Hand-over note: remote toy rover

I have just visited a toy retailer who wants a six-wheel camera rover with a claw arm for children of eight and up. The child steers it from a phone over Wi-Fi, sees a live picture and fetches things from another room. They will take 100,000 a year.

What they need:
- It picks things up off the floor ahead of its wheels: anything up to 70 mm across and 100 g. It holds that load with the arm stretched out, also when the motors are off.
- The claw stays in the camera's picture while the arm moves.
- It drives at 0.25 m/s or more on hard floors, turns on the spot, and clears cables and rug edges 12 mm high under its belly.
- It is at most 300 mm wide, to pass between chair legs, and weighs at most 1.6 kg.
- It gives 1.5 hours of mixed play on a charge. It must charge from the 8.4 V, 1 A lithium charger they already stock, with a 5.5 x 2.1 mm plug.
- Children will grab and block every moving joint, and the gears must survive that. With the chassis held, a 30 N push backwards on the top edge of the camera's housing must break nothing.
- For the shelf, the arm must fold further forward or back, without tools.
- No wire shows. Use is indoors, on dry floors with dust and carpet fluff.
- Electric-toy standard EN 62115 applies; they stress that a child must not reach the cells without a tool.

They aim at a works cost of 35 euros, packed. That is tight for something with this much movement.

On our side: we mould and assemble plastic toys. We have no two-shot presses, so hard and soft plastic can't be moulded together. Final assembly is by hand, with power screwdrivers and small presses.

## Design

**What the arm has to carry**

I start with a mass budget: chassis with battery 600 g, wheels 280 g, struts 110 g, forearm with its drives 175 g, wrist 50 g, claw 80 g, head 140 g. That makes 1,435 g, and I reckon with 1.45 kg.

The forearm is 160 mm long, and the middle of the fingers lies 164 mm past the wrist. Stretched out level, 100 g gives 0.98 N x 0.324 m = 0.32 N m at the elbow. With the arm's own weight, the elbow needs about 0.65 N m. The wrist needs about 0.25 N m.

**Where the arm should bend**

A motor at a low shoulder could swing struts, forearm and hand as one straight arm. Held level, this puts the payload 0.36 m ahead of the front axle; with the arm's own weight that is about 0.84 N m against 0.73 N m behind the axle, so the rover tips. I use two fixed-length struts that lean back, and power the joint at their tops. The same load then gives 0.34 N m forward against about 1.1 N m, with the battery at the tail and the head behind the elbow.

The elbow is 146 mm above the floor. With the forearm 39 degrees down, the wrist is at 45 mm, so the hand need only point 13 to 15 degrees down, closed or open, to touch the floor. The chassis is cut away between the front wheels, in a bay 70.8 mm wide at its narrowest, to let the wrist down.

The struts still pivot at their feet, but by hand. A sprung plunger snaps up into three notches on the barrel between them: 25 degrees forward, working place, 10 degrees back. Its springs press with 42 N at about 19 mm, so it holds 0.8 N m without friction against about 0.3 N m from the loaded arm. A motor here would add a gear train and a sensor that the cost can't carry.

**A claw that closes parallel**

Each finger rides on two 44 mm links, so its pad stays parallel. The two inner links are geared together, and one motor moves both fingers. The gap runs from 0 to 80 mm. At the rated 0.2 N m the pads squeeze with 0.2 / (2 x 0.044) = 2.3 N when nearly closed, the weakest place. Holding 100 g then takes a friction of 0.22, which natural rubber should give. The links are acetal, turning on 2.5 mm steel pins.

**Holding still without current**

Hobby servos would need current to hold the arm, and I expect four of them to cost more than small motors with moulded gears at this volume. The drives are:

- Lift: a 260-size motor, two worms and a sector, 20 x 24 x 4.2 = 2,016 to 1. At 8,000 rpm that is 24 degrees/s. It is rated at 1.5 N m.
- Tilt: a 130-size motor, one worm and spur gears, 1,217 to 1, rated at 0.4 N m.
- Roll and claw: a bought 380:1 gearmotor each, with one more gear stage.

The motor worms have a lead angle of 4.8 degrees, so friction above 0.08 locks them. Roll and claw have no worm and rely on their high ratio.

**When a child blocks a joint**

Each powered arm joint has a toothed clutch pressed by a coil spring. In the lift, 38 N x 5.5 mm x tan 60 gives 0.36 N m at the pinion, or 1.5 N m at the elbow; friction brings it to about 2 N m, and to 2.4 as the dogs pass. The sector then sees 2.4 / 0.021 = 114 N. On a tooth 5 mm wide, with a form factor of 0.4, that is 57 MPa, close enough to acetal's limit to need an endurance test, and wider teeth if it fails. The pinion is glass-filled nylon. The potentiometers sit on the outputs, behind the clutches, so a slip doesn't lose the position.

**Six wheels from two motors**

Six wheel motors would mean four more motors with their bridges. One 260-size motor a side drives a row of module 1 gears with 19 teeth instead; three idlers between axles give the 76 mm spacing exactly. The ratio is 36/11 x 3.6 x 3.6 x 1.9 = 80.6, so the wheels turn at 99 rpm and 56 mm tyres give 0.29 m/s. The rated 0.3 N m a side makes 10.7 N of pull. Scrubbing round on the spot, with a friction of 1 and all the weight, the 100 g load included, on the end wheels, takes 15.2 x 76 / 207 = 5.6 N a side, so no steering linkage is needed.

**A head that looks where the arm looks**

A camera on the chassis would have the forearm in its way. On the forearm, it swings with the arm and keeps the claw ahead of it. An M4 bolt squeezes rubber washers in the neck, and the child sets the view 20 degrees either way. In a 30 N push the neck gives until a wide lug stops it. The lug then takes 30 x 86 / 12.5 = 206 N over about 55 mm², or 4 MPa. The push makes 3.9 N m at the elbow, so the lift clutch slips too, at most until a post in its gear case stops the sector. At the shoulder it makes 6.3 N m: the plunger gives, and the struts' feet meet the chassis 15 mm behind the axis, with 420 N in all.

**Moulding it at 100,000 a year**

Shells are ABS, most with 1.8 mm walls, drafted and parted along their edges, with bosses of 5.5 or 4.6 mm for thread-forming screws. Without two-shot presses, the TPE tyres are stretched over ABS rims with driving lugs, and the rubber finger pads are glued on pegs. Most gears are moulded in acetal, but the clutch pinions and most compound gears in glass-filled nylon. The compound gears' pin gates are sunk clear of the next wheel. Worms and motor pinions are brass from bar. Axles are steel wire, cut and pointed on a header; the knurls that they need for the gear and the rim aren't in the model yet. Elbow and wrist shafts are 6 mm drawn hexagon bar, which carries torque without keys.

**Power and hidden wires**

The charger fixes two lithium cells in series; I take a 7.4 V, 2 Ah pack. Current limits keep all six motors stalled to 2 x 1.33 + 0.74 + 3 x 0.29 = 4.3 A. Motors, potentiometers, pack, switch, speaker and camera are bought.

Five leads of five cores each climb inside the struts and enter the forearm through trunnions with a 16.6 mm bore, round the hexagon shaft. The claw's lead passes through the hollow roll spigot.

**Putting it together**

Hand, wrist, tilt drive and lift drive are closed as units and laid into the lower forearm. The struts go on next, then the head. The wheel drives, with wheels pressed on, go into the tub. Slack loops let the finished top hang 60 mm above the tub while its leads are plugged in; service opens the same joint. The elbow's soft caps lever off its screws.

**Against the brief**

- Floor pick-up: met; the tips touch down about 165 mm ahead of the front tyres with the claw closed, and 150 mm when it is open for a 70 mm object.
- 70 mm objects: met, 80 mm.
- 100 g at full stretch: met in joint torque; grip, and holding with the power off, to be tested.
- Claw in the picture: to be tested.
- Steering and live picture over Wi-Fi: not shown; the radio has still to be chosen, and its reach from another room tried.
- Speed: met, 0.29 m/s at rated motor speed. Turning on the spot: met by the force sum.
- Belly clearance: met, 14 mm.
- Width: met, 263 mm over the hubs.
- Mass: estimated at 1.45 kg, to be weighed.
- Play time: to be tested; 2 Ah allows 1.33 A on average.
- Charger: met for plug and voltage. The diode behind the socket leaves the pack a little short of full, which the play test must include.
- Blocked joints and 30 N push: to be tested, once the well's 1.8 mm floor is worked out for the feet's 420 N.
- Folding by hand: met, 25 degrees forward or 10 back; with dry friction the notch gives at 1.7 N m, or 17 N at the elbow.
- Hidden wires: missed. From above and from the sides none shows in the working position. A raised floor closes the head over the caps of its hinge, where a plain cut would leave a gap about 13 mm wide on each side. But the slot in front of the neck is open, and a look up into it may show a few wires. It needs a cover that leaves the 40 degrees of nod free and lets the head's lead through; its shape has still to be worked out, and the model doesn't have it. The folded positions must also be checked for wires that show.
- EN 62115: to be tested. Two screws hidden by the deck keep the cells shut in.
- Cost: not costed; parts, assembly and packing must be summed against the 35 euros before release. The hand-set shoulder and neck, two wheel motors and moulded gears serve it.

Weak spots I accept: the wheels have no encoders, so straight driving depends on matched motors; and changing the pack means opening the chassis.

Three more stay open. The controller's arm ranges hold only in the middle shoulder notch, so the arm needs a switch there, not yet in the model, that stops its drives in the other two. The wheel drives have no clutch and rely on their current limits when blocked; their peak 0.6 N m puts 63 N on an acetal tooth, about 41 MPa, which the blocking test must cover. No joint is sealed: a run in dust and fluff must show whether the axles need seals.

design.py (build123d, millimetres) builds the pieces and their assembly, and ends with product, the parts list, where each made piece names the folder of its shop programs. Its other words: bodies: what moves as one, the first standing still; joins: how the copies of a body hold; joints: a tree, each at 0 in the pose drawn; stops: copies that meet at the end of a range; loops: pins that close a linkage; couples: gears, screws, belts and cables; followers: pushed along until they touch; rolls: how it runs on the floor; springs: their two ends; cables: drawn only; order: each copy with the way it comes from, and how far; show: about six seconds of the product at work; along: threaded on before the wire is fixed; yearly: how many are made in a year; spec: the ratings, loads, sizes and flows of such a product; drives: what moves each axis; tools: tool points with their payload. Part 1 of 4:

FILE: design.py
import functools
import math

from build123d import *

# Pieces are drawn in the rover's own frame: X forward, Y left, Z up. Arm pieces have their origin on their joint.
# An outline is a list of corners (a, b) or (a, b, radius): (X, Y) seen along z, (X, Z) along y, (Y, Z) along x.

# ---- Mouldings and screws
WALL = 1.8
THIN = 1.4  # gear cases and ribs
DRAFT = 1.0
CORNER, ROOT = WALL / 2, 0.5  # inside radii: where walls meet, and at the roots of ribs and bosses
SHUT_OFF = 4  # the lean of edges and steps along which the halves of a mould shut on each other
GAP = 0.2  # running room between moulded faces
SCREW = dict(d=2.6, length=8, head=4.9, height=2.16, pilot=2.1, clear=2.9, boss=5.5, well=5.4, flange=1.8)
SMALL = dict(d=2.2, length=6.5, head=4.2, height=1.83, pilot=1.75, clear=2.5, boss=4.6, well=4.7, flange=1.4)
LONG = dict(SCREW, length=12)
HEX, SHAFT_CHAMFER, SHAFT_THREAD = 6, 0.7, 8  # elbow and wrist shafts: across flats, ends, tapped depth
HEX_HUB, SECTOR_WAIST, STRUT_GRIP = 11.4, 3, 10  # plastic hubs on the elbow shaft: diameter, and the lengths that bear without draft
CAP_BORE, ELBOW_SPIGOT, NECK_SPIGOT, CAP_GRIP = 16, 10, 7.5, 0.03  # seats of the round caps, and the share by which soft caps grip them

# ---- Wheels
TYRE_R, TYRE_HALF, TYRE_WALL, GROOVES = 28, 24, 2.4, 24
RIM_R, RIM_FACE, HUB_FACE, SCALLOPS = 20, 24.9, 28, 10
STRETCH, LUGS = 0.5, 5  # the tyre's beads are this much under the rim, and lugs drive them
TRACK, AXLE_Z, WHEELBASE = 103.5, 30, 76
AXLES = (WHEELBASE, 0, -WHEELBASE)
AXLE_D, AXLE_Y, AXLE_LENGTH = 4, 52.3, 75
BUSH_D, BUSH_Y = 7, 70

# ---- Chassis
BODY_HALF, BAY_HALF, BAY_X, NOSE_X, TAIL_X = 76.5, 39.3, 51.8, 93.4, -91
FLOOR_Z, LEDGE_Z, SILL_Z, BACK_X = 16, 45, 57, -76
DECK_CENTRE = (-75, -225)  # the deck is an arc about this cross axis
DECK_SECTION = [(250, -90), (250, 90), (284, 90), (308.5, 67.5, 2), (309.6, 65.5, 2), (322.5, 0, 280), (309.6, -65.5, 2), (308.5, -67.5, 2), (284, -90)]
DECK_LINE = [(306.8, 68.6), (308.6, 68.1), (307.1, 69.3)]  # the groove along each shoulder of the deck
WELL_Z, WELL_FRONT, WELL_BACK, WELL_HALF, WELL_WIDE = 41, 46.8, -42, 41.7, 49.5
DRUM, DRUM_R, DRUM_STEP_R, DRUM_Y = (76.5, LEDGE_Z), 24.5, 18.5, (35.4, 55, 68)
BUMPER_X, BUMPER_BROW_Z = 103, 33
BLOCK_Y, BLOCK_Z = (42.5, 63), 77
PACK_HALF, PACK_HUB_R, PACK_Z, PACK_X = 41, 11.5, (45.3, 96, 110), (BACK_X + 1.5, -90, -105.5)
PACK_ROUNDS, PACK_SEAM_Y = [(96, 17, PACK_HALF + 1.2), (70, 13, PACK_HALF - 0.9)], 27  # sunk rounds in its sides: Z, diameter, floor; the line round each horn
SWITCH = (52.75, 68)
WELL_JOINT_Z, FRONT_JOINT_Z, EAR_Z, BOARD_Z = 31, 50, 57, 24.5
WELL_SCREWS, REAR_SCREWS, FRONT_SCREWS, EAR_SCREWS = [(34, 39.5), (-31, 39.5)], [(-83, 26)], [(44.5, 47.6)], [(-14, 57)]
DRUM_SCREWS = [(DRUM[0] + way * 9, 47.7) for way in (1, -1)]
BUMPER_SCREWS = [(y, 39) for y in (56, 69)]
CASE_SCREWS = [(x, 48) for x in (19, -10)]
TRAY_SCREWS, COVER_SCREWS = [(y, 70) for y in (24, -24)], [(y, 50.4) for y in (11, -11)]
TAIL_NOTCH = (37.5, 49.5, 40)  # on each side of the fins: from Y, to Y, top
JACK = (-43.5, 34)  # the charging socket lies in the right notch
MAIN_BOARD, MAIN_SCREWS = (-34, 47, 33), [(-29.5, 28.5), (42.5, 28.5)]
MAIN_PLUGS = {"left wheel": 20.5, "switch": 10, "speaker": 0, "battery": -10, "right wheel": -20.5}  # Y along the board's rear edge
CHARGE_PLUG = (-20, -29.5)
ARM_PLUGS = {"lift": (6.5, -29), "head": (6.5, -23.4), "tilt": (6.5, 29), "roll": (6.5, 23.4), "claw": (6.5, 17.8)}
SPEAKER, SPEAKER_D, SPEAKER_H, SPEAKER_SPAN = (-61, 0), 28, 6.6, 19.5

# ---- Gears: (module, teeth); pinions have a profile shift
SHIFT, PIN_D, PIN_BORE, KNURL_D = 0.3, 2, 2.1, 2.03
PIN_KNURL, PIN_SEAT = (2.08, 0.2, 2.1), 2.7  # the gear pins' knurl: diameter, from, to; the depth of their seats
IDLER_PIN, IDLER_SEAT = 3, 4  # the idlers' dowels: diameter, depth of their seats in the wheel drives
PINION, MOTOR_PINION, WHEEL, SMALL_WHEEL, WORM_WHEEL = (0.5, 10), (0.5, 11), (0.5, 36), (0.5, 26), (0.5, 20)
LAST_PINION, LAST_WHEEL = (0.6, 10), (0.6, 36)  # the wheel drives' last fine stage: 42 MPa at the rated torque, shocks included
FINAL_PINION, IDLER, TILT_GEAR, LIFT_SECTOR, LIFT_WHEEL = (1, 10), (1, 19), (1, 25), (1, 42), (0.8, 24)
SLIP_GEAR, ROLL_GEAR, CLAW_SECTOR, LINK_GEAR = (0.6, 14), (0.6, 26), (0.6, 44), (0.8, 20)
MOTOR_WORM, CROSS_WORM = (0.5, 6, 10), (0.8, 6.4, 12)  # module, pitch diameter, length
FACE, FINE_FACE, LAST_FACE, STEP = 5, 2, 4.3, 2.3  # width of module 1 gears, of fine wheels and of the last fine wheel; from one fine stage to the next
COMPOUND, SMALL_COMPOUND, WORM_COMPOUND = 6.4, 7, 7.6  # lengths of the fine compound gears
GEAR_GATE = (0, 3, 0.25)  # their gates are sunk in a dimple, clear of the next wheel
# Slip clutches: back and face of the flange, seat and fitted length of the spring; inner and outer radius, height and flank angle of the dogs
SLIP_BIG = dict(back=5.4, face=6.6, seat=8.4, fitted=7, inner=4, radius=7, dog=0.6, flank=60)
SLIP_SMALL = dict(back=0.9, face=1.9, seat=7.8, fitted=6, inner=2.3, radius=4.5, dog=0.5, flank=55)
STEM_D, DOGS, SLIP_COLLAR, LIFT_TEETH, TILT_TEETH = 5, 6, 1.1, (5.6, 11.6), (6.6, 10.6)
SHIM, CLIP, CLIP_GROOVE, CLIP_COLLAR = 0.5, 0.7, (4, 0.75), 1  # the groove takes an E-clip DIN 6799 size 4
PINION_END, HUB_END = (size["seat"] + size["fitted"] + SHIM + CLIP + CLIP_COLLAR for size in (SLIP_BIG, SLIP_SMALL))
LIFT_SPRING, TILT_SPRING, LIGHT_SPRING, PLUNGER_SPRING = (1.1, 9.6), (0.9, 8.2), (0.8, 7), (0.8, 5.6)  # wire, outer diameter

# ---- Wheel drive
CASE_Y = (52, 53.4, 68.4, 69.8)  # lid outside, lid inside, floor inside, floor outside
STAGE_Y, ROW_Y, IDLER_PIN_LENGTH = 53.7, 63, 14
IDLERS = [way * IDLER[1] * k for way in (1, -1) for k in (1, 2, 3)]
DRIVE_POSTS = [(30, 44.4), (6, 44.4), (-69.4, 62.6), *[(k * IDLER[1], 20.7) for k in (-3.5, 0.5)]]
DRIVE_ANGLES = (90, 140, 192, 273)  # from the driven idler to each gear before it
MOTOR_D, MOTOR_LENGTH, MOTOR_HOLES = 24, 27, 17

# ---- Bought parts
POT, POT_THICK, POT_TAG, POT_TAGS, POT_SHAFT, POT_FLAT = 13, 2.6, 2.5, (-2.5, 0, 2.5), 7, 3
SWITCH_TRAVEL, BOARD_THICK, CAMERA_HOLES = 3, 1.6, 20
CELLS, PACK, PACK_PLAY = (-93.2, 72.5), (18.8, 68, 37.6), 0.8  # X and Z of the pack's middle; its size; room to each rib
PACK_WINDOW, PACK_FOAM = (-6.5, 6.5, 56, 66), (30, 14, 4, 75)  # for its plug; the pad's width, height, free thickness and Z
FOAM_X = CELLS[0] + PACK[0] / 2 + 0.7 * PACK_FOAM[2]
CATCHES = [(0, PACK_Z[1]), (22, PACK_Z[0]), (-22, PACK_Z[0])]

# ---- Struts
SHOULDER, ELBOW = (14, 67), (-42.5, 148)
FOLD = (-25, 10)  # the outer detents: forward, and back until the forearm lies just over the battery
STRUT_Y, HEAD_R = (20.5, 22, 27.5, 41), 14.5  # lid outside, lid inside, floor of the recess, outer face
BARREL_R, SHOULDER_SHAFT = 20, 5
CAP_R, CAP_Y = 16, (41.9, 52.5)
CAP_SCREWS = [(SHOULDER[0] + way * 8.6, 47) for way in (1, -1)]
BARREL_SCREWS = [(SHOULDER[0] + way * 11, SHOULDER[1] - 6) for way in (1, -1)]
STRUT_PEGS = [(-37, 157.5), (-51.7, 154)]
WRIST_STUB = (5.4, 4.6)  # the wrist shaft's knurled ends: diameter, length
TRUNNION_D, ELBOW_SHAFT, WRIST_SHAFT = 20, 78.4, 50
DETENT_R, DETENT_NOTCH, DETENT_RISE = 19.8, 1.45, 1.2  # the barrel's track; half width of its 90 degree notches; how far the plunger enters them
PLUNGER, PLUNGER_Z, PLUNGER_PLAY = (4.3, 13), (36, 46.7), 0.08  # half sizes at its top; foot and top; play on each side
DETENT_SPRING, DETENT_Y = (30.7, 44.7), 7

# ---- Forearm, with its origin on the elbow
FOREARM, FOREARM_HALF, FORK_HALF, TIP_R = 160, 20, 9.4, 16
LIFT_POSE, LIFT_RANGE = -6.5, (-39, 20)  # the sill of the deck lies just under the lower end
LIFT_MOTOR, TAIL_R, BULGE = (-30, 6), 17, (-15.8, -39, -9)  # the bulge's front, side and bottom
RECESS = (36, 114, 1.8)  # from, to, depth
INSET_X, INSET_PEGS, APRON_Z, CHEEK_LINE = (118, 141), [(125, -4.5), (137, -4.5)], 9, 134.5
LIFT_Y = (-7.7, -6.3, 11.8, 13.2)  # faces of the two frames
WORM_Y, CROSS_X, LIFT_MOTOR_TURN = 3, -38, 20
LIFT_POST, LIFT_FEET, POST_JOINT = (-29, 14.5), (-38.5, 10.45, -19.5), 6
LIFT_STOP = (16.2, 60)  # two more posts stop the sector 2 degrees past each end of the range: their radius, and their angle from its middle
TILT_Y = (-16.2, -14.8, 14.8, 16.2)
TILT_ANGLES, TILT_MOTOR_ANGLE, TILT_WORM_Y = (169, 168.5, 176, 177, 190), 8, -4.65
TILT_POSTS, TILT_DOWEL = [(107.8, 17.2), (54.2, 10.5)], 35
GUARDS, GUARD_Y = [(88.5, 103.2, 10.8), (112.8, 128.5, 10.5)], 4.3  # ribs between the leads and the tilt gears: from, to, lower edge
FOREARM_SCREWS = [(-13, -12.6, -2), (26, 9, 1), (26, -9, 1), (45, 0, 3.6), (132.2, 2, -2)]  # X, Y, joint Z
NECK_HINGE, NECK_HALF, NECK_R, NECK_FOOT = (-45, 38), 14.2, 11, 23
NECK_SCREW, NECK_WINDOW = (-20.5, 10), (-31, -24, -6.5, 6.5)  # the window passes the head lead's plug

# ---- Wrist, with its origin on the tilt axis
TILT_POSE, TILT_RANGE, ROLL_POSE, ROLL_RANGE = 12, (-45, 45), 31, (-90, 90)
TONGUE_HALF, TONGUE_R, KEEL_Z, ROLL_FACE = 9, 16.5, -18.8, 48
TOWER, TOWER_R, TOWER_Z = (30.5, 11), 10, (-13, 19.5)
WRIST_SCREWS = [(TOWER[0], 14.5), (TOWER[0], -14.5), (-9, 0)]
ROLL_CLUTCH, ROLL_WALL = (26, -12), (23.65, 26.2)  # X and Z of the clutch; the wall that holds the motor and the spigot's rear journal
SPIGOT_D, SPIGOT_REAR, SPIGOT_BORE = 14, 11, 7
WRIST_RODS = [(21.6, 13.4), (39.8, 16.6)]

# ---- Hand, with the wrist's origin
CUFF, CUFF_END, PALM_Z, MOUTH = (19, 20.5), 72, (-13, 17), 7.5
LOBE, LOBE_R, LOBE_Z = (64, -29), 13, (-18, 25.9)
INNER_PIVOT, OUTER_PIVOT, LINK, LINK_POSE, LINK_RANGE = (92, 8), (80, 15.3), 44, 44, (-2.6, 60)
LINK_BAR, LINK_EYE, LINK_Z = 2.3, 3.5, (3.4, 7.2, 8)
FINGER, FINGER_ROOT, PAD_Y, PAD_THICK = 56, 6, -6, 2.5
PAD_PEGS = [(16, 0), (33, 0)]
HAND_SCREWS = [(59.5, 11.5), (59.5, -9), (79, 0)]
CLAW_MOTOR_ANGLE, CLAW_MOTOR_Z, SECTOR_FACE, LINK_PIN = 220, 0, -3.8, 2.5
CLAW_CRADLE, CRADLE_RISE = (6.05, 5.05), 2.5  # the seat of the claw's 12 x 10 gearbox: half sizes, and height over the seam
CLAW_STUB, CLAW_HUB = (POT_SHAFT + 0.05, POT_FLAT + 0.03), 7.2  # the driven link's stub in the potentiometer: diameter, flat; the hub under it

# ---- Head, with its origin on the neck's hinge
HEAD_HALF, HEAD_Z, HEAD_X = 39.5, (7, 86), (51, 13, -19, -59)  # face, seam, back, horn tips
EYE_Z, EYE_R, MOUTH_Z, MOUTH_HALF, MOUTH_X = 49, 21, (9.6, 17.6), 20, 38
NOTCH_Z, LINE_Z, EAR_Y, NOD, POD = 77.5, 75, (15.2, 17.4), 20, (11.5, 52)
HEAD_SCREWS = [(28, 73.5), (-28, 73.5), (29, 21.5), (-29, 21.5)]
BACK_SCREWS, CHEEK_Z = [(way * y, z) for y, z in ((23, 40), (12, 27.5)) for way in (1, -1)], 22
CAMERA_BOARD, CAMERA_SCREWS = (19.9, 33, 27, 68), [(way * 29, EYE_Z + rise) for way in (1, -1) for rise in (14, -17)]
BEZEL_SCREWS = [(way * 27, EYE_Z) for way in (1, -1)]
SHIELD_X = HEAD_X[2] - 9
FACE_NOTCH, GUARD_Z, BEZEL_X = 22, -3, 44
LAMP_X, LAMP_HOLE, LAMP_PLUG, LAMP_SCREWS = 35.5, 16.4, 45, [(0, EYE_Z + way * 16) for way in (1, -1)]
HEAD_PLUGS = {"head": (11, -18), "lamp": (21.5, 15), "microphone": (-2, -18)}  # on the camera board
MICROPHONE, MICROPHONE_D = (17.3, sum(MOUTH_Z) / 2), 4


# ======== Sketches and features

def spot(axis, a, b, h):
    """The point (a, b) of an outline, at h along its axis."""
    return {"z": Vector(a, b, h), "y": Vector(a, h, b), "x": Vector(h, a, b)}[axis]


def polar(radius, angle, centre=(0, 0)):
    return centre[0] + radius * math.cos(math.radians(angle)), centre[1] + radius * math.sin(math.radians(angle))


def bearing(a, b):
    """The direction from a to b, in degrees."""
    return math.degrees(math.atan2(b[1] - a[1], b[0] - a[0]))


def rect(a0, a1, b0, b1, radius=0):
    return [(a0, b0, radius), (a1, b0, radius), (a1, b1, radius), (a0, b1, radius)]


def paired(half, across=1):
    """A symmetric outline from its half; across is the coordinate that changes sign."""
    return half + [tuple(-v if k == across else v for k, v in enumerate(c)) for c in half[::-1] if c[across]]


def arc(centre, radius, start, end):
    """The corners of an arc about a centre."""
    count = math.ceil(abs(end - start) / 100)
    step = (end - start) / count
    return [(*polar(radius / math.cos(math.radians(step / 2)), start + (k + 0.5) * step, centre), radius) for k in range(count)]


def around(*circles):
    """The outline of a belt laid anticlockwise round circles (a, b, radius)."""
    normals = [bearing(p, q) - math.degrees(math.acos((p[2] - q[2]) / math.dist(p[:2], q[:2]))) for p, q in zip(circles, circles[1:] + circles[:1])]
    return [c for k, circle in enumerate(circles) for c in arc(circle, circle[2], normals[k - 1], normals[k - 1] + (normals[k] - normals[k - 1]) % 360)]


def hexagon(across, centre=(0, 0), turn=0):
    return [polar(across / math.sqrt(3), turn + 60 * k, centre) for k in range(6)]


def outline(corners, h=0, axis="z", inset=0, least=0.2):
    """The sketch of an outline, moved inward by inset; a rounded corner keeps the least radius."""
    points = [Vector(*c[:2]) for c in corners]
    ways = [(q - p).normalized() for p, q in zip(points, points[1:] + points[:1])]
    sense = math.copysign(1, sum(p.cross(q).Z for p, q in zip(points, points[1:] + points[:1])))
    runs = []
    for corner, point, before, after in zip(corners, points, ways[-1:] + ways, ways):
        turn = math.atan2(before.cross(after).Z, before.dot(after))
        point += Vector(0, 0, sense).cross(before + after) * (inset / (1 + before.dot(after)))
        if len(corner) < 3 or not corner[2]:
            runs.append([point])
            continue
        radius = max(corner[2] - inset * sense * math.copysign(1, turn), least)
        reach = radius * math.tan(abs(turn) / 2)
        runs.append([point - before * reach, point + (after - before).normalized() * (radius / math.cos(turn / 2) - radius), point + after * reach])
    runs, edges = [[spot(axis, p.X, p.Y, h) for p in run] for run in runs], []
    for run, following in zip(runs, runs[1:] + runs[:1]):
        if len(run) == 3:
            edges.append(Edge.make_three_point_arc(*run))
        if (following[0] - run[-1]).length > 1e-5:
            edges.append(Edge.make_line(run[-1], following[0]))
    return Face(Wire(edges))


def profile(corners, inset=0):
    """The half section (radius, z) of a round piece, to revolve about Z."""
    return outline(corners, 0, "y", inset)


def prism(corners, start, end, axis="z", inset=0, taper=DRAFT, edge=0):
    """An extrusion that is widest at start and draws in toward end, where its edge may be rounded."""
    way = spot(axis, 0, 0, end - start)
    solid = Solid.extrude(outline(corners, start, axis, inset, 0.2 + way.length * math.tan(math.radians(taper))), way)
    if taper:
        sides = solid.faces().sort_by(Axis((0, 0, 0), way))[1:-1]
        solid = solid.draft(sides, Plane(spot(axis, 0, 0, start), z_dir=way), taper)
    return solid.fillet(edge, solid.faces().sort_by(Axis((0, 0, 0), way))[-1].edges()) if edge else solid


def turned(corners, at=(0, 0), axis="z", inset=0):
    """A body of revolution from its half section (radius, place along the axis)."""
    corners = [(c[0] or -inset, *c[1:]) for c in corners]
    return Solid.revolve(profile(corners, inset), 360, Axis.Z).transform_shape(Plane(spot(axis, *at, 0), spot(axis, 1, 0, 0), spot(axis, 0, 0, 1)).reverse_transform)


def cone(at, d, start, end, axis="z", taper=0.6, edge=0):
    """A pin or bore that is d across at its end, and wider by its draft at its start."""
    return turned([(0, start), (d / 2 + abs(end - start) * math.tan(math.radians(taper)), start), (d / 2, end, edge), (0, end)], at, axis)


def put(*solids, pair=False, within=None, mode=Mode.ADD):
    """Adds features to the piece in hand; pair repeats them on the right side, within trims them to a body."""
    solids = [*solids, *(s.mirror(Plane.XZ) for s in solids if pair)]
    add([part for s in solids for part in (s & within if within else s).solids()], mode=mode)


def cut(*solids, pair=False):
    put(*solids, pair=pair, mode=Mode.SUBTRACT)


def keep(solid):
    add(solid, mode=Mode.INTERSECT)


def bends(body):
    """Each edge of a body with the sine of the bend across it, which is positive in an inside corner."""
    sides = {}
    for face in body.faces():
        for edge in face.edges():
            sides.setdefault(edge, []).append((face.normal_at(edge @ 0.5), edge % 0.5))
    return [(edge, normal.cross(run).dot(other[0][0])) for edge, ((normal, run), *other) in sides.items() if other]


def blend(piece, radius, where):
    """Rounds the inside corners of the piece in hand; where picks them by their middles."""
    fillet([edge for edge, bend in bends(piece.part) if bend > 0.05 and where(edge @ 0.5)], radius)


def round_bosses(points, axis="z", reach=(1.5, 3.5)):
    """Picks the corners round bosses, and leaves those in their holes."""
    return lambda at: any(reach[0] < (at - spot(axis, *point, 0)).cross(spot(axis, 0, 0, 1)).length < reach[1] for point in points)


def eased(room, where, radius=CORNER):
    """A room with rounded edges, which leaves round inside corners in the piece that it is cut from."""
    return room.fillet(radius, [edge for edge, bend in bends(room) if bend < -0.05 and where(edge @ 0.5)])


def hollow(form, wall, radius=CORNER, play=0):
    """The room with round corners that a wall leaves in a form; form gives the body at an inset."""
    return form(wall + radius).offset_3d([], radius - play)


def skin(body, at, axis, way):
    """Where a line along the axis leaves a body."""
    line = Axis(spot(axis, *at, 0), spot(axis, 0, 0, way))
    return way * max(point.dot(line.direction) for point, _ in body.find_intersection_points(line))


def pilots(points, joint, depth, axis="z", screw=SCREW):
    """Drafted holes with a lead-in, for screws that form their own thread; depth is signed."""
    way, r = math.copysign(1, depth), screw["pilot"] / 2
    section = [(0, joint - way), (screw["d"] / 2, joint - way), (screw["d"] / 2, joint), (r, joint + 0.4 * way), (r - 0.01 * abs(depth), joint + depth), (0, joint + depth)]
    return [turned(section, at, axis) for at in points]


def bosses(points, joint, root, axis="z", screw=SCREW, within=None):
    """Screw bosses from the joint face to their root; within a mid-wall body they end where they meet it."""
    way = math.copysign(1, root - joint)
    roots = [skin(within, at, axis, way) if within else root for at in points]
    put(*[cone(at, screw["boss"], r + way * 4 * bool(within), joint, axis) for at, r in zip(points, roots)], within=within)
    cut(*[hole for at, r in zip(points, roots) for hole in pilots([at], joint, way * min(abs(r - joint) - 0.5, 9 * screw["pilot"]), axis, screw)])


def wells(points, joint, outside, axis="z", screw=SCREW, within=None):
    """Hollow columns that sink a screw's head from the outside to one flange short of the joint face."""
    way = math.copysign(1, outside - joint)
    seat = joint + way * screw["flange"]
    put(*[cone(at, screw["well"] + 2.4, outside - way * 0.9, joint, axis) for at in points], within=within)
    cut(*[cone(at, screw["well"], outside + way, seat, axis) for at in points], *holes(points, screw["clear"], joint, seat + way, axis))


def holes(points, d, start, end, axis="z"):
    return [cone(at, d, start, end, axis, 0) for at in points]


def seats(points, d, mouth, floor, axis="z", grip=3):
    """Bores for pins: straight where they grip, at the floor, and drafted from there to the mouth."""
    way, lead = math.copysign(1, mouth - floor), abs(mouth - floor) - grip
    return [turned([(0, floor), (d / 2, floor), (d / 2, floor + way * grip), (d / 2 + 0.02 + 0.01 * lead, mouth), (0, mouth)], at, axis) for at in points]


def lead_ins(points, d, mouth, depth, axis="z"):
    """Chamfers at the mouths of bores; depth is signed."""
    end = mouth + depth + math.copysign(0.1, depth)
    return [turned([(0, mouth), (d / 2 + abs(depth), mouth), (d / 2 - 0.1, end), (0, end)], at, axis) for at in points]


def collars(points, joint, way, axis="z", screw=SCREW):
    """Rings on two screw wells that take the bosses of the other shell: the first locates it, and the second, which is oval, clocks it."""
    bore, outer, top, line = screw["boss"] / 2 + 0.05, screw["well"] / 2 + 1.2, joint + way * 1.5, bearing(*points)
    put(*[turned([(bore, joint), (outer, joint), (outer - 0.03, top), (bore + 0.35, top), (bore + 0.02, top - way * 0.4)], at, axis) for at in points])
    cut(prism(around(*[(*polar(reach, line, points[1]), bore + 0.03) for reach in (-0.3, 0.3)]), top, joint, axis, taper=0))


def hex_socket(across, mouth, floor, grip, axis="z", at=(0, 0), turn=0):
    """A hexagon bore that bears over the length grip from its floor, with draft and a lead-in at its mouth."""
    way = math.copysign(1, mouth - floor)
    bears = floor + way * grip
    return [prism(hexagon(across, at, turn), bears, floor, axis, taper=0), prism(hexagon(across + 0.04 + 0.02 * abs(mouth - bears), at, turn), mouth, bears, axis, taper=0.55),
            prism(hexagon(across + 1, at, turn), mouth, mouth - way * 0.8, axis, taper=35)]


def both(*points):
    """Points (X, Y) with their partners on the right side."""
    return [(a, side * b) for a, b in points for side in (1, -1)]


def slot(at, d, toward, reach=10, flare=0.03):
    """An open-ended slot round a point."""
    return around((*at, d / 2), (*polar(reach, toward, at), d / 2 + flare * reach))


# ======== Gear geometry

def pitch_radius(gear):
    module, teeth = gear
    return module * (teeth / 2 + SHIFT * (teeth < 12))


def centres(first, second):
    return pitch_radius(first) + pitch_radius(second)


def train(start, gears, angles):
    """The centres of a train, from pairs of meshing gears and the direction from each to the next."""
    points = [start]
    for pair, angle in zip(gears, angles):
        points.append(polar(centres(*pair), angle, points[-1]))
    return points


def phases(points, gears, first=0):
    """How far each gear of a train is turned so that its teeth fall into the gaps of the one before."""
    turns = [first]
    for a, b, (one, two) in zip(points, points[1:], gears):
        line = bearing(a, b)
        turns.append(line + 180 + (180 + (line - turns[-1]) * one[1]) / two[1])
    return turns


def worm_phase(wheel, turn, line):
    """The turn of a right-hand worm that lies in direction line from a wheel which is turned so."""
    return 180 + (line - turn) * wheel[1]


def teeth_sketch(gear, span=None, hub=0):
    """Involute teeth, 20 degrees, with one tooth on +x; span (from, to) keeps a sector of them on a round hub."""
    module, teeth = gear
    base, tip, root = module * teeth / 2 * math.cos(math.radians(20)), pitch_radius(gear) + module, pitch_radius(gear) - 1.25 * module
    involute = lambda angle: math.tan(angle) - angle
    thick = (math.pi / 2 + 2 * SHIFT * (teeth < 12) * math.tan(math.radians(20)) - 0.12) / teeth + involute(math.radians(20))
    half = lambda r: math.degrees(thick - involute(math.acos(min(base / r, 1))))
    low, edges = max(base, root), []
    places = [360 * k / teeth for k in (range(math.ceil(span[0] * teeth / 360), math.floor(span[1] * teeth / 360) + 1) if span else range(teeth))]
    for place in places:
        point = lambda r, side: polar(r, place + side * half(r))
        for side in (-1, 1):
            edges.append(Edge.make_three_point_arc(point(low, side), point((low + tip) / 2, side), point(tip, side)))
            if low > root:
                edges.append(Edge.make_line(point(root, side), point(low, side)))
        edges.append(Edge.make_line(point(tip, -1), point(tip, 1)))
        if not span or place != places[-1]:
            edges.append(Edge.make_three_point_arc(point(root, 1), polar(root, place + 180 / teeth), polar(root, place + 360 / teeth - half(root))))
    if span:
        first, last = places[0] - half(root), places[-1] + half(root)
        flare = math.degrees(math.acos(hub / root)) * 0.9
        edges += [Edge.make_line(polar(root, last), polar(hub, last + flare)), Edge.make_line(polar(root, first), polar(hub, first - flare)),
                  Edge.make_three_point_arc(polar(hub, last + flare), polar(hub, (first + last) / 2 + 180), polar(hub, first - flare))]
    return Face(Wire(edges))


def toothed(gear, start, end, **sector):
    extrude(teeth_sketch(gear, **sector).moved(Pos(0, 0, start)), end - start, dir=(0, 0, 1))


def dish(gear, hub, face, floor):
    """Cores a wheel out between its hub and its rim, from one face down to the web."""
    rim, lean = pitch_radius(gear) - 1.25 * gear[0] - 1.5, 0.05 * abs(face - floor)
    revolve(profile([(hub, face), (hub + lean, floor), (rim - lean, floor), (rim, face)]), Axis.Z, mode=Mode.SUBTRACT)


def dogs(size, play=0.0):
    """The radial ridges of a slip clutch, which lift its wheel against the spring."""
    z, height = size["face"], size["dog"]
    crest = 1 - height / math.tan(math.radians(size["flank"])) + play
    ridge = prism([(-1 - play, z - 0.01), (1 + play, z - 0.01), (crest, z + height), (-crest, z + height)], size["inner"] - 0.3 * bool(play), size["radius"] + (0.5 if play else -0.1), "x", taper=0)
    return [ridge.rotate(Axis.Z, 360 * k / DOGS) for k in range(DOGS)]


def flatted(d, flat):
    """A round section with one flat toward +x."""
    side = math.sqrt(d * d / 4 - flat * flat)
    return Face(Wire([Edge.make_three_point_arc((flat, side), (-d / 2, 0), (flat, -side)), Edge.make_line((flat, -side), (flat, side))]))


# ======== Gears and clutches

def compound(wheel, pinion, wheel_width, length):
    with BuildPart() as gear:
        toothed(wheel, 0, wheel_width)
        toothed(pinion, wheel_width, length)
        cut(*holes([(0, 0)], PIN_BORE, 0, length), cone(GEAR_GATE[:2], 1.6, 0, GEAR_GATE[2], taper=20))
    return gear.part


def make_compound_gear():
    return compound(WHEEL, PINION, FINE_FACE, COMPOUND)


def make_middle_gear():
    return compound(WHEEL, LAST_PINION, FINE_FACE, COMPOUND)


def make_small_compound_gear():
    return compound(SMALL_WHEEL, PINION, FINE_FACE, SMALL_COMPOUND)


def make_final_gear():
    with BuildPart() as gear:
        add(compound(LAST_WHEEL, FINAL_PINION, LAST_FACE, ROW_Y + FACE - STAGE_Y - 2 * STEP))
        dish(LAST_WHEEL, 4.1, 0, LAST_FACE - WALL)
    return gear.part


def make_tilt_worm_wheel():
    return compound(WORM_WHEEL, PINION, 2.5, WORM_COMPOUND)


def spur(gear, bore):
    with BuildPart() as wheel:
        toothed(gear, 0, FACE)
        dish(gear, bore / 2 + 1.7, 0, 1.6)
        dish(gear, bore / 2 + 1.7, FACE, FACE - 1.6)
        cut(*holes([(0, 0)], bore, 0, FACE))
    return wheel.part


def make_idler():
    return spur(IDLER, IDLER_PIN + 0.1)


def make_axle_gear():
    return spur(IDLER, AXLE_D - 0.06)


def make_tilt_gear():
    with BuildPart() as gear:
        toothed(TILT_GEAR, 0, FACE)
        dish(TILT_GEAR, HEX_HUB / 2, 0, 1.6)
        dish(TILT_GEAR, HEX_HUB / 2, FACE, FACE - 1.6)
        extrude(outline(hexagon(HEX + 0.05)), FACE, dir=(0, 0, 1), mode=Mode.SUBTRACT)
    return gear.part


def make_lift_sector():
    start, end = -1.7, LIFT_Y[3] - LIFT_Y[0] - 1.7
    with BuildPart() as sector:
        toothed(LIFT_SECTOR, 0, FACE, span=(-39, 39), hub=7.5)
        put(cone((0, 0), HEX_HUB, 0, start), cone((0, 0), HEX_HUB, FACE, end, edge=0.4))
        web = [(8, -4.6, 1), (*polar(18.5, -32), 1), (20.5, 0, 14), (*polar(18.5, 32), 1), (8, 4.6, 1)]
        cut(prism(web, 0, 1.4), prism(web, FACE, FACE - 1.4))
        # the hexagon is tight at its waist and opens by its draft toward both ends, so that all its length bears under load
        middle, tight = (start + end) / 2, hexagon(HEX - 0.08)
        cut(prism(tight, middle - SECTOR_WAIST / 2, middle + SECTOR_WAIST / 2, taper=0), prism(hexagon(HEX + 1), end, end - 0.8, taper=35))
        cut(*[prism(tight, middle + way * SECTOR_WAIST / 2, mouth, taper=-0.55) for way, mouth in ((1, end), (-1, start))])
    return sector.part


def make_cross_wheel():
    # like the other two worm wheels, it has straight teeth with room for the worm's lead angle
    with BuildPart() as wheel:
        toothed(WORM_WHEEL, -1.25, 1.25)
        put(cone((0, 0), 5, -1.25, -5))
        cut(*holes([(0, 0)], KNURL_D - 0.06, -5, 1.25))
    return wheel.part


def make_motor_pinion():
    with BuildPart() as pinion:
        toothed(MOTOR_PINION, 0, 4)
        cut(*holes([(0, 0)], PIN_D, 0, 4))
    return pinion.part


def worm_groove(size):
    """The depth of a worm's groove, and its width at the root."""
    return 2.2 * size[0], size[0] * (math.pi / 2 - 2.4 * math.tan(math.radians(20)) + 0.08)


def worm(size):
    """One right-hand start; its crest crosses +x at z = 0."""
    module, pitch_d, length = size
    lead, outer, (depth, width) = math.pi * module, pitch_d / 2 + module, worm_groove(size)
    mouth = width / 2 + (depth + 0.1) * math.tan(math.radians(20))
    section = profile([(outer - depth, -width / 2), (outer + 0.1, -mouth), (outer + 0.1, mouth), (outer - depth, width / 2)])
    groove = Solid.sweep(section, Wire([Edge.make_helix(lead, lead, outer)]), is_frenet=True)
    with BuildPart() as piece:
        Cylinder(outer, length, rotation=(0, 0, 100))
        for k in range(-4, 3) if length / lead < 6 else range(-5, 4):
            if -length / 2 - lead - mouth < (k + 0.5) * lead < length / 2 + mouth:
                cut(groove.moved(Pos(0, 0, (k + 0.5) * lead)))
        Hole(PIN_D / 2)
    return piece.part


def make_motor_worm():
    return worm(MOTOR_WORM)


def make_cross_worm():
    return worm(CROSS_WORM)


def slip_hub(size, end):
    """The flange, dogs and stem that both clutch hubs have; the groove for the clip sets the spring's length."""
    (groove, width), collar = CLIP_GROOVE, end - CLIP_COLLAR
    put(cone((0, 0), 2 * size["radius"], size["back"], size["face"], taper=0), cone((0, 0), STEM_D - 0.1, size["face"], end, taper=0.5, edge=0.2))
    put(*dogs(size))
    cut(turned(rect(groove / 2, STEM_D, collar - width, collar)))


def make_slip_pinion():
    with BuildPart() as hub:
        toothed(FINAL_PINION, 0, SLIP_BIG["back"])
        slip_hub(SLIP_BIG, PINION_END)
        cut(*holes([(0, 0)], PIN_BORE, 0, 20))
    return hub.part


def make_slip_hub():
    with BuildPart() as hub:
        slip_hub(SLIP_SMALL, HUB_END)
        cut(*holes([(0, 0)], 3.2, 0, 2.1), cone((0, 0), 1.6, HUB_END, 10))
        extrude(flatted(2.95, 0.98).moved(Pos(0, 0, 2.1)), 8.2, dir=(0, 0, 1), mode=Mode.SUBTRACT)
    return hub.part


def slip_wheel(gear, teeth, hub):
    """A wheel of the large clutches: its web carries the notches, and the spring lies in its dish round a hub of that radius."""
    start, end = teeth
    with BuildPart() as wheel:
        toothed(gear, start, end)
        dish(gear, hub, end, SLIP_BIG["seat"])
        if start < SLIP_BIG["face"]:
            cut(cone((0, 0), 2 * SLIP_BIG["radius"] + 1.3, start, SLIP_BIG["face"], taper=2))
        cut(*dogs(SLIP_BIG, 0.04), *holes([(0, 0)], STEM_D + 0.2, start, end))
    return wheel.part


def make_lift_slip_wheel():
    return slip_wheel(LIFT_WHEEL, LIFT_TEETH, 3.5)


def make_tilt_slip_wheel():
    return slip_wheel(WHEEL, TILT_TEETH, 2)


def make_slip_gear():
    face, seat = SLIP_SMALL["face"], SLIP_SMALL["seat"]
    with BuildPart() as gear:
        toothed(SLIP_GEAR, face + SLIP_COLLAR, seat)
        put(cone((0, 0), 2 * SLIP_SMALL["radius"] + 0.6, face, face + SLIP_COLLAR, taper=0))
        cut(*dogs(SLIP_SMALL, 0.04), *holes([(0, 0)], STEM_D + 0.3, face, seat))
    return gear.part


def tube(outer, inner, length):
    with BuildPart() as piece:
        revolve(profile(rect(inner / 2, outer / 2, 0, length)), Axis.Z)
    return piece.part


def coil(size, length):
    wire, outer = size
    return tube(outer, outer - 2 * wire, length)


def make_lift_clutch_spring():
    return coil(LIFT_SPRING, SLIP_BIG["fitted"])


def make_tilt_clutch_spring():
    return coil(TILT_SPRING, SLIP_BIG["fitted"])


def make_light_clutch_spring():
    return coil(LIGHT_SPRING, SLIP_SMALL["fitted"])


def make_detent_spring():
    return coil(PLUNGER_SPRING, DETENT_SPRING[1] - DETENT_SPRING[0])


# ======== Bought parts

def round_part(corners):
    with BuildPart() as piece:
        revolve(profile(corners), Axis.Z)
    return piece.part


def make_tapping_screw(screw):
    r, head, length = screw["d"] / 2, screw["head"] / 2, screw["length"]
    return round_part([(0, -length), (0.2 * r, -length), (r, 1.6 * r - length), (r, 0), (head, 0), (head, screw["height"], 0.45 * head), (0, screw["height"])])


def make_machine_screw(d, length, head, height):
    return round_part([(0, -length), (0.38 * d, -length), (d / 2, 0.12 * d - length), (d / 2, 0), (head / 2, 0), (head / 2, height, 0.22 * head), (0, height)])


def make_pin(d, length):
    return round_part([(0, 0), (0.4 * d, 0), (d / 2, 0.1 * d), (d / 2, length - 0.1 * d), (0.4 * d, length), (0, length)])


def make_knurled_pin(length, d, start, end):
    r = PIN_D / 2
    return round_part([(0, 0), (r - 0.2, 0), *[(r, z) for z in sorted({0.2, start})], (d / 2, start + 0.2), (d / 2, end), (r, end), (r, length - 0.2), (r - 0.2, length), (0, length)])


def make_lock_nut():
    with BuildPart() as nut:
        extrude(outline(hexagon(7)), 2.9, dir=(0, 0, 1))
        put(cone((0, 0), 6.7, 2.9, 5, taper=0, edge=0.6))
        Hole(2)
    return nut.part


def make_e_clip():
    with BuildPart() as clip:
        revolve(profile(rect(CLIP_GROOVE[0] / 2, 4.5, 0, CLIP)), Axis.Z)
        cut(prism(rect(0, 5, -1.65, 1.65), 0, CLIP, taper=0))
    return clip.part


def make_jack():
    return round_part([(0, -13), (3.25, -13), (3.25, -8), (4, -8), (4, 0), (5, 0), (5, 2), (2.8, 2), (2.8, -7), (1, -7), (1, 1), (0, 1)])


def make_jack_nut():
    with BuildPart() as nut:
        extrude(outline(hexagon(10)), 2, dir=(0, 0, 1))
        Hole(4)
    return nut.part


def make_260_motor():
    """The can lies under z = 0; two M2 holes in its face, two tags on its tail."""
    r = MOTOR_D / 2
    with BuildPart() as motor:
        revolve(profile([(1.02, -22), (0, -22), (0, -MOTOR_LENGTH - 2), (4, -MOTOR_LENGTH - 2), (4, -MOTOR_LENGTH), (r, -MOTOR_LENGTH, 0.5), (r, 0, 1), (3.1, 0), (3.1, 1.3), (1.02, 1.3)]), Axis.Z)
        cut(turned(rect(0, 8.3, -21, -5)), *holes([(way * MOTOR_HOLES / 2, 0) for way in (1, -1)], 2, 0, -3.5))
        put(*[prism(rect(-1, 1, way * 9 - 0.2, way * 9 + 0.2), -MOTOR_LENGTH, -MOTOR_LENGTH - 2, taper=0) for way in (1, -1)])
    return motor.part


def make_260_rotor():
    return round_part([(0, -21.8), (1, -21.8), (1, -20.8), (8, -20.8), (8, -5.2), (1, -5.2), (1, 1.8), (KNURL_D / 2, 1.8), (KNURL_D / 2, 10.5), (0, 10.5)])


def make_130_motor():
    with BuildPart() as motor:
        with BuildSketch():
            Circle(10)
            Rectangle(20, 15, mode=Mode.INTERSECT)
        extrude(amount=-25)
        put(cone((0, 0), 6, 0, 1.6, taper=0), cone((0, 0), 10, -25, -27, taper=0))
        cut(turned(rect(0, 6.6, -18, -3)), *holes([(0, 0)], 2.04, -20, 2))
    return motor.part


def make_130_rotor():
    return round_part([(0, -19.8), (1, -19.8), (1, -17.8), (6.3, -17.8), (6.3, -3.2), (1, -3.2), (1, 2.2), (KNURL_D / 2, 2.2), (KNURL_D / 2, 9.5), (0, 9.5)])


def make_gearmotor():
    with BuildPart() as motor:
        with BuildSketch():
            Circle(6)
            Rectangle(12, 10, mode=Mode.INTERSECT)
        extrude(amount=-24)
        put(prism(rect(-6, 6, -5, 5), 0, -9, taper=0), cone((0, 0), 4, 0, 0.7, taper=0), cone((0, 0), 5, -24, -25.2, taper=0))
        put(*[prism(rect(way * 4.3 - 0.15, way * 4.3 + 0.15, -0.75, 0.75), -24, -26, taper=0) for way in (1, -1)])
        cut(*holes([(0, 0)], 3.04, -5, 1))
    return motor.part


def make_gearmotor_shaft():
    with BuildPart() as shaft:
        revolve(profile(rect(0, 1.5, -4.9, 1.95)), Axis.Z)
        extrude(flatted(3, 1).moved(Pos(0, 0, 1.95)), 8.05, dir=(0, 0, 1))
    return shaft.part


def make_potentiometer():
    """Its three solder tags point to +x."""
    with BuildPart() as case:
        extrude(outline(rect(-POT / 2, POT / 2, -POT / 2, POT / 2, 1)), POT_THICK, dir=(0, 0, 1))
        put(*[prism(rect(POT / 2, POT / 2 + POT_TAG, y - 0.5, y + 0.5), POT_THICK / 2 - 0.15, POT_THICK / 2 + 0.15, taper=0) for y in POT_TAGS])
        cut(turned([(0, 0), (4.6, 0), (4.6, 0.7), (5.6, 0.7), (5.6, POT_THICK - 0.7), (4.6, POT_THICK - 0.7), (4.6, POT_THICK), (0, POT_THICK)]))
    return case.part


def wiper(bore):
    with BuildPart() as rotor:
        revolve(profile([(0, 0), (4.5, 0), (4.5, 0.75), (5.5, 0.75), (5.5, POT_THICK - 0.75), (4.5, POT_THICK - 0.75), (4.5, POT_THICK), (0, POT_THICK)]), Axis.Z)
        extrude(bore, POT_THICK, dir=(0, 0, 1), mode=Mode.SUBTRACT)
    return rotor.part


def make_hex_wiper():
    return wiper(outline(hexagon(HEX + 0.05)))


def make_flatted_wiper():
    return wiper(flatted(POT_SHAFT + 0.1, POT_FLAT + 0.05))


def make_battery_pack():
    """Two 18650 cells and their protection board in a shrink sleeve, long way along Y."""
    thick, long, high = PACK
    with BuildPart() as pack:
        extrude(outline(rect(-thick / 2, thick / 2, -high / 2, high / 2, 9.2), -long / 2, "y"), long, dir=(0, 1, 0))
    return pack.part


def make_pack_foam():
    wide, high, thick, _ = PACK_FOAM
    with BuildPart() as foam:
        extrude(outline(rect(-wide / 2, wide / 2, -high / 2, high / 2), 0, "x"), thick, dir=(-1, 0, 0))
    return foam.part


def make_speaker():
    return round_part([(0, 1), (SPEAKER_D / 2 - 2, 0), (SPEAKER_D / 2, 0), (SPEAKER_D / 2, 2.4), (8, 3.6), (8, SPEAKER_H), (0, SPEAKER_H)])


def make_microphone():
    return round_part(rect(0, MICROPHONE_D / 2, 0, 1.5))


def make_switch():
    """Its face lies on x = 0 and looks to -x; it slides along z."""
    with BuildPart() as case:
        extrude(outline(rect(-3.3, 3.3, -6.4, 6.4), 0, "x"), 6.4, dir=(1, 0, 0))
        cut(prism(rect(-1.55, 1.55, -1.5 - SWITCH_TRAVEL, 1.5), 0, 3, "x", taper=0))
    return case.part


def make_switch_slider():
    with BuildPart() as slider:
        extrude(outline(rect(-1.5, 1.5, -1.5, 1.5), 2.95, "x"), 5.55, dir=(-1, 0, 0))
    return slider.part


def make_camera():
    """A camera module with an M12 lens; it looks along z from its board."""
    with BuildPart() as camera:
        revolve(profile([(0, 0), (7, 0), (7, 11), (6, 11), (6, 18), (8, 18), (8, 22.5, 0.8), (5.5, 22.5), (4.5, 21), (0, 21.8)]), Axis.Z)
        put(prism(rect(-8, 8, -8, 8, 1), 0, 4, taper=0), prism(rect(-12.2, 12.2, -2.2, 2.2, 2.1), 0, 5, taper=0))
        cut(*holes([(way * CAMERA_HOLES / 2, 0) for way in (1, -1)], 2, 0, 5))
    return camera.part


def make_board(corners, screws, *windows):
    with BuildPart() as board:
        extrude(outline(corners), BOARD_THICK, dir=(0, 0, 1))
        cut(*[cone(at, d, 0, BOARD_THICK, taper=0) for at, d in [*screws, *windows]])
    return board.part


# ======== Wheels

def lugs(play=0.0):
    lug = prism(rect(RIM_R - 1, RIM_R + 1.5 + play, -1.5 - play, 1.5 + play, 0.4), RIM_FACE - WALL + 0.3, 20.4 - 3 * play)
    return [lug.rotate(Axis.Z, 360 * k / LUGS) for k in range(LUGS)]

def make_tyre():
    crown = [(TYRE_R - 1.8, TYRE_HALF, 3.8), (TYRE_R + 0.72, 0, 130), (TYRE_R - 1.8, -TYRE_HALF, 3.8)]
    outer = [(0, -TYRE_HALF), (0, TYRE_HALF), *crown]
    with BuildPart() as tyre:
        revolve(profile(outer), Axis.Z)
        cut(turned(outer, inset=TYRE_WALL + 0.3) & turned(rect(0, TYRE_R, -20.6, 20.6)))
        cut(turned([(0, 25), (22.5, 25), (22.5, 23), (RIM_R + 0.4 - STRETCH, 23), (RIM_R - STRETCH, -23), (22.5, -23), (22.5, -25), (0, -25)]))
        groove = prism([(TYRE_R + 1, -4), (TYRE_R - 0.95, -4), (TYRE_R - 1, 5, 60), (TYRE_R - 2.2, 19.6), (TYRE_R - 1, 20.6)], -0.65, 0.65, "y", taper=0)
        cut(*[groove.rotate(Axis.X, 180 * (k % 2)).rotate(Axis.Z, 180 * (k + 0.5) / GROOVES) for k in range(2 * GROOVES)], *lugs(0.03))
    return tyre.part


def make_rim():
    back, web = -TYRE_HALF + 1, RIM_FACE - WALL
    outer = [(0, HUB_FACE - 2.2), (5.6, HUB_FACE - 2.2), (6.2, HUB_FACE), (12.8, HUB_FACE, 0.6), (16.8, RIM_FACE), (22.3, RIM_FACE, 0.6), (22.3, web), (RIM_R + 0.4, web), (RIM_R, back + 0.5), (RIM_R - 0.5, back), (0, back)]
    inner = [(0, back), (RIM_R - 1.2, back), (RIM_R - 1.8, web, 1.1), (12.3, web, 1), (11.4, HUB_FACE - WALL, 1.1), (8, HUB_FACE - WALL, 1.1), (7.4, HUB_FACE - 4, 1), (3.8, HUB_FACE - 4, 1.1), (3.5, 2), (0, 2)]
    spoke = prism(rect(3.2, RIM_R, -0.8, 0.8), HUB_FACE - 1, 4, taper=0.7)
    room = (turned(inner) - [spoke.rotate(Axis.Z, 72 * k) for k in range(5)]).solid().rotate(Axis.Z, 18)
    with BuildPart() as rim:
        revolve(profile(outer), Axis.Z)
        cut(room)
        blend(rim, 0.8, lambda at: at.Z > 5 and room.is_inside(at, 0.01))
        put(*lugs())
        cut(*seats([(0, 0)], AXLE_D - 0.06, 2, HUB_FACE - 4, grip=5), turned([(0, 2), (2.5, 2), (2, 2.6), (0, 2.6)]))
        scallop, dimple = cone((15.8, 0), 5.4, HUB_FACE, RIM_FACE + 0.1, taper=8), prism(around((19.2, 0, 1.4), (20.2, 0, 1.4)), RIM_FACE, RIM_FACE - 0.9)
        cut(*[shape.rotate(Axis.Z, 360 * (k + shift) / SCALLOPS) for shape, shift in ((scallop, 0), (dimple, 0.5)) for k in range(SCALLOPS)])
    return rim.part


def make_axle():
    return make_pin(AXLE_D, AXLE_LENGTH)


def make_bush():
    inside = BODY_HALF - WALL - 0.5 - BUSH_Y
    return round_part([(2.08, 0), (3.4, 0), (BUSH_D / 2, inside - 1.2), (5, inside - 1.2), (5, inside), (BUSH_D / 2, inside), (BUSH_D / 2 - 0.06, 9), (2.08, 9)])


# ======== Wheel drive

DRIVE_MESHES = [(IDLER, FINAL_PINION), (LAST_WHEEL, LAST_PINION), (WHEEL, PINION), (WHEEL, MOTOR_PINION)]
DRIVE_POINTS = train((-2 * IDLER[1], AXLE_Z), DRIVE_MESHES, DRIVE_ANGLES)
DRIVE_PINS, IDLER_PINS = DRIVE_POINTS[1:4], [(x, AXLE_Z) for x in IDLERS]
DRIVE_MOTOR_SCREWS = [polar(MOTOR_HOLES / 2, angle, DRIVE_POINTS[4]) for angle in (0, 180)]
DRIVE_OUTLINE = [*arc((WHEELBASE, AXLE_Z), 12.2, -90, 90)[:1], (88.2, 42.2, 11.5), (50, 42.2, 8), (39, 47.2, 8), (-23, 47.2, 5), (-37, 65.4, 8), (-72.2, 65.4, 3.6), (-73, 42.2, 2), (-88.2, 42.2, 11.5), (-88.2, 17.8, 12.2)]


def make_drive_case():
    _, rim, floor, back = CASE_Y
    row, seat = ROW_Y + FACE + GAP, ROW_Y + FACE + GAP + IDLER_SEAT
    ends = [row, *[STAGE_Y + k * STEP + COMPOUND + GAP for k in (1, 0)]]
    with BuildPart() as case:
        put(prism(DRIVE_OUTLINE, rim, back, "y", taper=0.5))
        cut(prism(DRIVE_OUTLINE, rim, floor, "y", 1.2, 0.7, 0.6))
        put(*[cone(at, 3.7, back, end, "y") for at, end in zip(DRIVE_PINS, ends)], *[cone(at, 4.4, back, back + 1.5, "y") for at in DRIVE_PINS], *[cone((x, AXLE_Z), 7, back, row, "y") for x in AXLES])
        put(*[cone(at, 2 * IDLER_PIN, back, end, "y") for at in IDLER_PINS for end in (row, seat + 1.2)])
        cut(*seats(DRIVE_PINS, PIN_D, rim, back + 0.5, "y", 5), *holes(IDLER_PINS, IDLER_PIN - 0.04, row, seat, "y"), *holes([(x, AXLE_Z) for x in AXLES], AXLE_D + 0.5, rim, back, "y"))
        cut(*lead_ins(IDLER_PINS, IDLER_PIN, row, 0.2, "y"))
        bosses(DRIVE_POSTS, rim, floor + 0.3, "y", SMALL)
    return case.part


def make_drive_lid():
    """A lip locates it in the case. The idlers' dowels end in blind bores; the axles' bores are open for the anvil on which the wheels are pressed."""
    face, inside = CASE_Y[:2]
    axles, row, blind = [(x, AXLE_Z) for x in AXLES], ROW_Y - GAP, ROW_Y + FACE + IDLER_SEAT - IDLER_PIN_LENGTH
    ends = [STAGE_Y + k * STEP - GAP for k in (2, 1, 0)]
    with BuildPart() as lid:
        put(prism(DRIVE_OUTLINE, inside, face, "y", edge=0.6))
        put(prism(DRIVE_OUTLINE, inside, inside + 1.5, "y", 1.28, 8) - prism(DRIVE_OUTLINE, inside + 1.5, inside, "y", 2.3) - holes(DRIVE_POSTS, SMALL["boss"] + 1, face, row, "y"))
        put(*[cone(at, 3.8, face + 0.5, end, "y") for at, end in zip(DRIVE_PINS, ends)], *[cone(at, 5.6, face + 0.5, row, "y") for at in IDLER_PINS], *[cone(at, 6.8, face + 0.5, row, "y") for at in axles])
        # a ring is sunk where the first gear's gate passes
        ring, sunk = GEAR_GATE[1], inside - 0.4
        cut(turned([(ring - 1, inside), (ring - 0.8, sunk), (ring + 1, sunk), (ring + 1.4, inside)], DRIVE_PINS[2], "y"))
        put(*[prism(rect(x - 4.2, x + 4.2, BOARD_Z, BOARD_Z + WALL + 0.1), face + 0.5, y - 3, "y", taper=0.5) for x, y in CASE_SCREWS])
        cut(*[bore for at, end in zip(DRIVE_PINS, ends) for bore in (*seats([at], PIN_D + 0.14, face, end, "y", 1), *lead_ins([at], PIN_D + 0.14, end, -0.3, "y"))])
        cut(*seats(IDLER_PINS, IDLER_PIN + 0.1, row, blind, "y", 2.5), *lead_ins(IDLER_PINS, IDLER_PIN + 0.1, row, -0.4, "y"), *[cone(at, IDLER_PIN, face, blind - THIN, "y") for at in IDLER_PINS])
        cut(*seats(axles, AXLE_D + 0.15, face, ROW_Y, "y", 3), *lead_ins(axles, AXLE_D + 0.15, row, -0.4, "y"), *holes(DRIVE_POSTS, SMALL["clear"], face, inside, "y"),
            *holes(DRIVE_POINTS[4:], 6.3, face, inside, "y"), *holes(DRIVE_MOTOR_SCREWS, 2.2, face, inside, "y"), *[prism(slot(at, SCREW["clear"], -90), BOARD_Z - 1, BOARD_Z + 3, taper=0) for at in CASE_SCREWS])
    return lid.part


def mirrored(piece):
    with BuildPart() as other:
        add(piece)
        mirror(about=Plane.XZ, mode=Mode.REPLACE)
    return other.part


def make_right_drive_case():
    return mirrored(make_drive_case())


def make_right_drive_lid():
    return mirrored(make_drive_lid())


# ======== Chassis

BODY_PLAN = paired([(BAY_X, BAY_HALF, 0.8), (NOSE_X, BAY_HALF, 0.8), (NOSE_X, BODY_HALF, 0.8), (TAIL_X, BODY_HALF, 4)])
TUB_ROOM = paired([(BAY_X, BAY_HALF, 0.8), (NOSE_X, BAY_HALF, WALL + 1.4), (NOSE_X, BODY_HALF, WALL + 1.4), (TAIL_X, BODY_HALF, 4)])
WELL_PLAN = paired([(WELL_FRONT, WELL_HALF, 1), (-4.5, WELL_HALF, 1), (-4.5, WELL_WIDE, 1), (WELL_BACK, WELL_WIDE, 4)])
TUB_WELLS = [(both(*WELL_SCREWS, *REAR_SCREWS), WELL_JOINT_Z), (both(*DRUM_SCREWS), LEDGE_Z), (both(*FRONT_SCREWS), FRONT_JOINT_Z)]
TUB_TOP, NOSE_SEAM = LEDGE_Z - WALL - 0.1, BODY_HALF - WALL - 0.8


def back_wall(z):
    """The X of the deck's back wall, which leans by its draft."""
    return BACK_X + (z - LEDGE_Z) * math.tan(math.radians(DRAFT))


def axle_notches(end=BODY_HALF + 1):
    return holes([(x, AXLE_Z) for x in AXLES], BUSH_D + 0.04, BUSH_Y + 3, end, "y")


def nose_step(start, end, play=0):
    """Where the seam of tub and deck steps up across the nose, behind the bumpers; its flanks lean."""
    flank = lambda z: (NOSE_SEAM + play - (z - AXLE_Z) * math.tan(math.radians(SHUT_OFF)), z)
    return prism(paired([flank(AXLE_Z - 1), flank(TUB_TOP + play / 2)], 0), start, end, "x", taper=0)


def bumper_slots(end=NOSE_X + 1):
    return [prism(slot(at, SCREW["clear"], 90, flare=math.sin(math.radians(SHUT_OFF))), NOSE_X - 3, end, "x", taper=0) for at in BUMPER_SCREWS]


def tail_notch(inset=0):
    """Where the tub's back wall shows through the deck's skirt."""
    inner, outer, top = TAIL_NOTCH
    return prism([(inner - 0.7, AXLE_Z - 2), (outer + 0.7, AXLE_Z - 2), (outer, top), (inner, top)], TAIL_X - 2, TAIL_X + 3.5, "x", inset, 0)


def jack_hole():
    return holes([JACK], 8.1, TAIL_X - 1, TAIL_X + 3, "x")


def make_tub():
    floor = FLOOR_Z + WALL
    with BuildPart() as tub:
        put(prism(BODY_PLAN, TUB_TOP, FLOOR_Z, taper=0.6))
        cut(prism(TUB_ROOM, TUB_TOP, floor, inset=WALL, taper=0.6, edge=CORNER))
        cut(prism(rect(-100, 100, -90, 90), TUB_TOP, AXLE_Z, taper=0) - nose_step(BAY_X - 6, 101))
        put(prism([(BAY_X - 1, floor - 0.5), (BAY_X - 1, floor + 4), (BAY_X - 5.5, floor - 0.5)], -BAY_HALF, BAY_HALF, "y", taper=0))
        # stiffening ribs, speaker seat and grille
        put(*[prism(rect(x - 0.6, x + 0.6, -CASE_Y[0] + 4, CASE_Y[0] - 4), floor - 0.2, floor + 3.5) for x in (26, 4, -21)], turned([(SPEAKER_D / 2 + 0.1, floor - 0.2), (SPEAKER_D / 2 + 1.4, floor - 0.2), (SPEAKER_D / 2 + 1.3, floor + 2.4), (SPEAKER_D / 2 + 0.2, floor + 2.4)], SPEAKER))
        cut(*[prism(rect(SPEAKER[0] + x - 0.8, SPEAKER[0] + x + 0.8, abs(x) * 0.6 - 11, 11 - abs(x) * 0.6, 0.7), FLOOR_Z, floor) for x in range(-8, 9, 4)])
        # buttresses take the thrust of the middle and rear axles, as the drums' screw columns do at the front
        pad = CASE_Y[0] - 0.05
        for x in AXLES[1:]:
            gusset = prism([(pad - 1, floor - 0.2), (pad - 1, AXLE_Z + 2.5), (pad - 12, floor - 0.2)], x - 2, x + 2, "x", taper=0) & prism(rect(x - 0.7, x + 0.7, 30, 60), floor - 0.2, AXLE_Z + 3, taper=0.5)
            put(prism(rect(x - 4.2, x + 4.2, pad - 1.7, pad), floor - 0.2, AXLE_Z + 3, taper=0.5, edge=0.4), gusset, pair=True)
        put(prism(rect(TAIL_X + 0.14, TAIL_X + 0.14 + WALL, 30, 60), AXLE_Z, LEDGE_Z, taper=0.6) & tail_notch(0.1), pair=True)
        cut(*jack_hole())
        for points, joint in TUB_WELLS:
            wells(points, joint, FLOOR_Z)
        bosses([*both(*MAIN_SCREWS, *CASE_SCREWS), *[(SPEAKER[0] + way * SPEAKER_SPAN, 0) for way in (1, -1)]], BOARD_Z, floor - 1)
        blend(tub, ROOT, lambda at: floor - 0.1 < at.Z < AXLE_Z - 2 and math.dist((at.X, at.Y), SPEAKER) > SPEAKER_D / 2 + 1)
        cut(*[prism([(BAY_X + 1, FLOOR_Z + 5), (BAY_X + 1, FLOOR_Z - 1), (BAY_X - 5, FLOOR_Z - 1)], y - 2.2, y + 2.2, "y", taper=0) for y in range(-30, 31, 10)])
        cut(*axle_notches(), *bumper_slots(), pair=True)
    return tub.part


def over_sill(inset):
    """The space above the sill in front of the well; its rear face leans."""
    foot = (WELL_FRONT - 7, SILL_Z)
    return prism([foot, (110, SILL_Z), (110, 110), polar(55, 90 + SHUT_OFF, foot)], -100, 100, "y", -inset, 0)


@functools.cache
def deck_body(inset):
    """The deck's outer form, or the room under it."""
    low = AXLE_Z - bool(inset)
    with BuildPart() as body:
        put(turned(DECK_SECTION, DECK_CENTRE, "y", inset) & prism([(110, 10), (110, 110), (-58, 110), (back_wall(77), 77, 3), (back_wall(10), 10)], -85, 85, "y", inset, 0))
        cut(over_sill(inset) & prism(rect(0, 120, -WELL_HALF, WELL_HALF), 110, LEDGE_Z, inset=-inset))
        put(prism([(110, 10), (110, LEDGE_Z), (TAIL_X - 0.5, LEDGE_Z, 5), (TAIL_X - 0.5, 10)], -85, 85, "y", inset, 0))
        put(prism(rect(TAIL_X + 0.6, -60, *BLOCK_Y, 2), low, BLOCK_Z - inset, inset=inset, edge=1.5 * (not inset)), pair=True)
        keep(prism(BODY_PLAN, low, 100, inset=inset, taper=0.6))
    return body.part.solid()


@functools.cache
def deck_room(play=0):
    return hollow(deck_body, WALL, play=play)
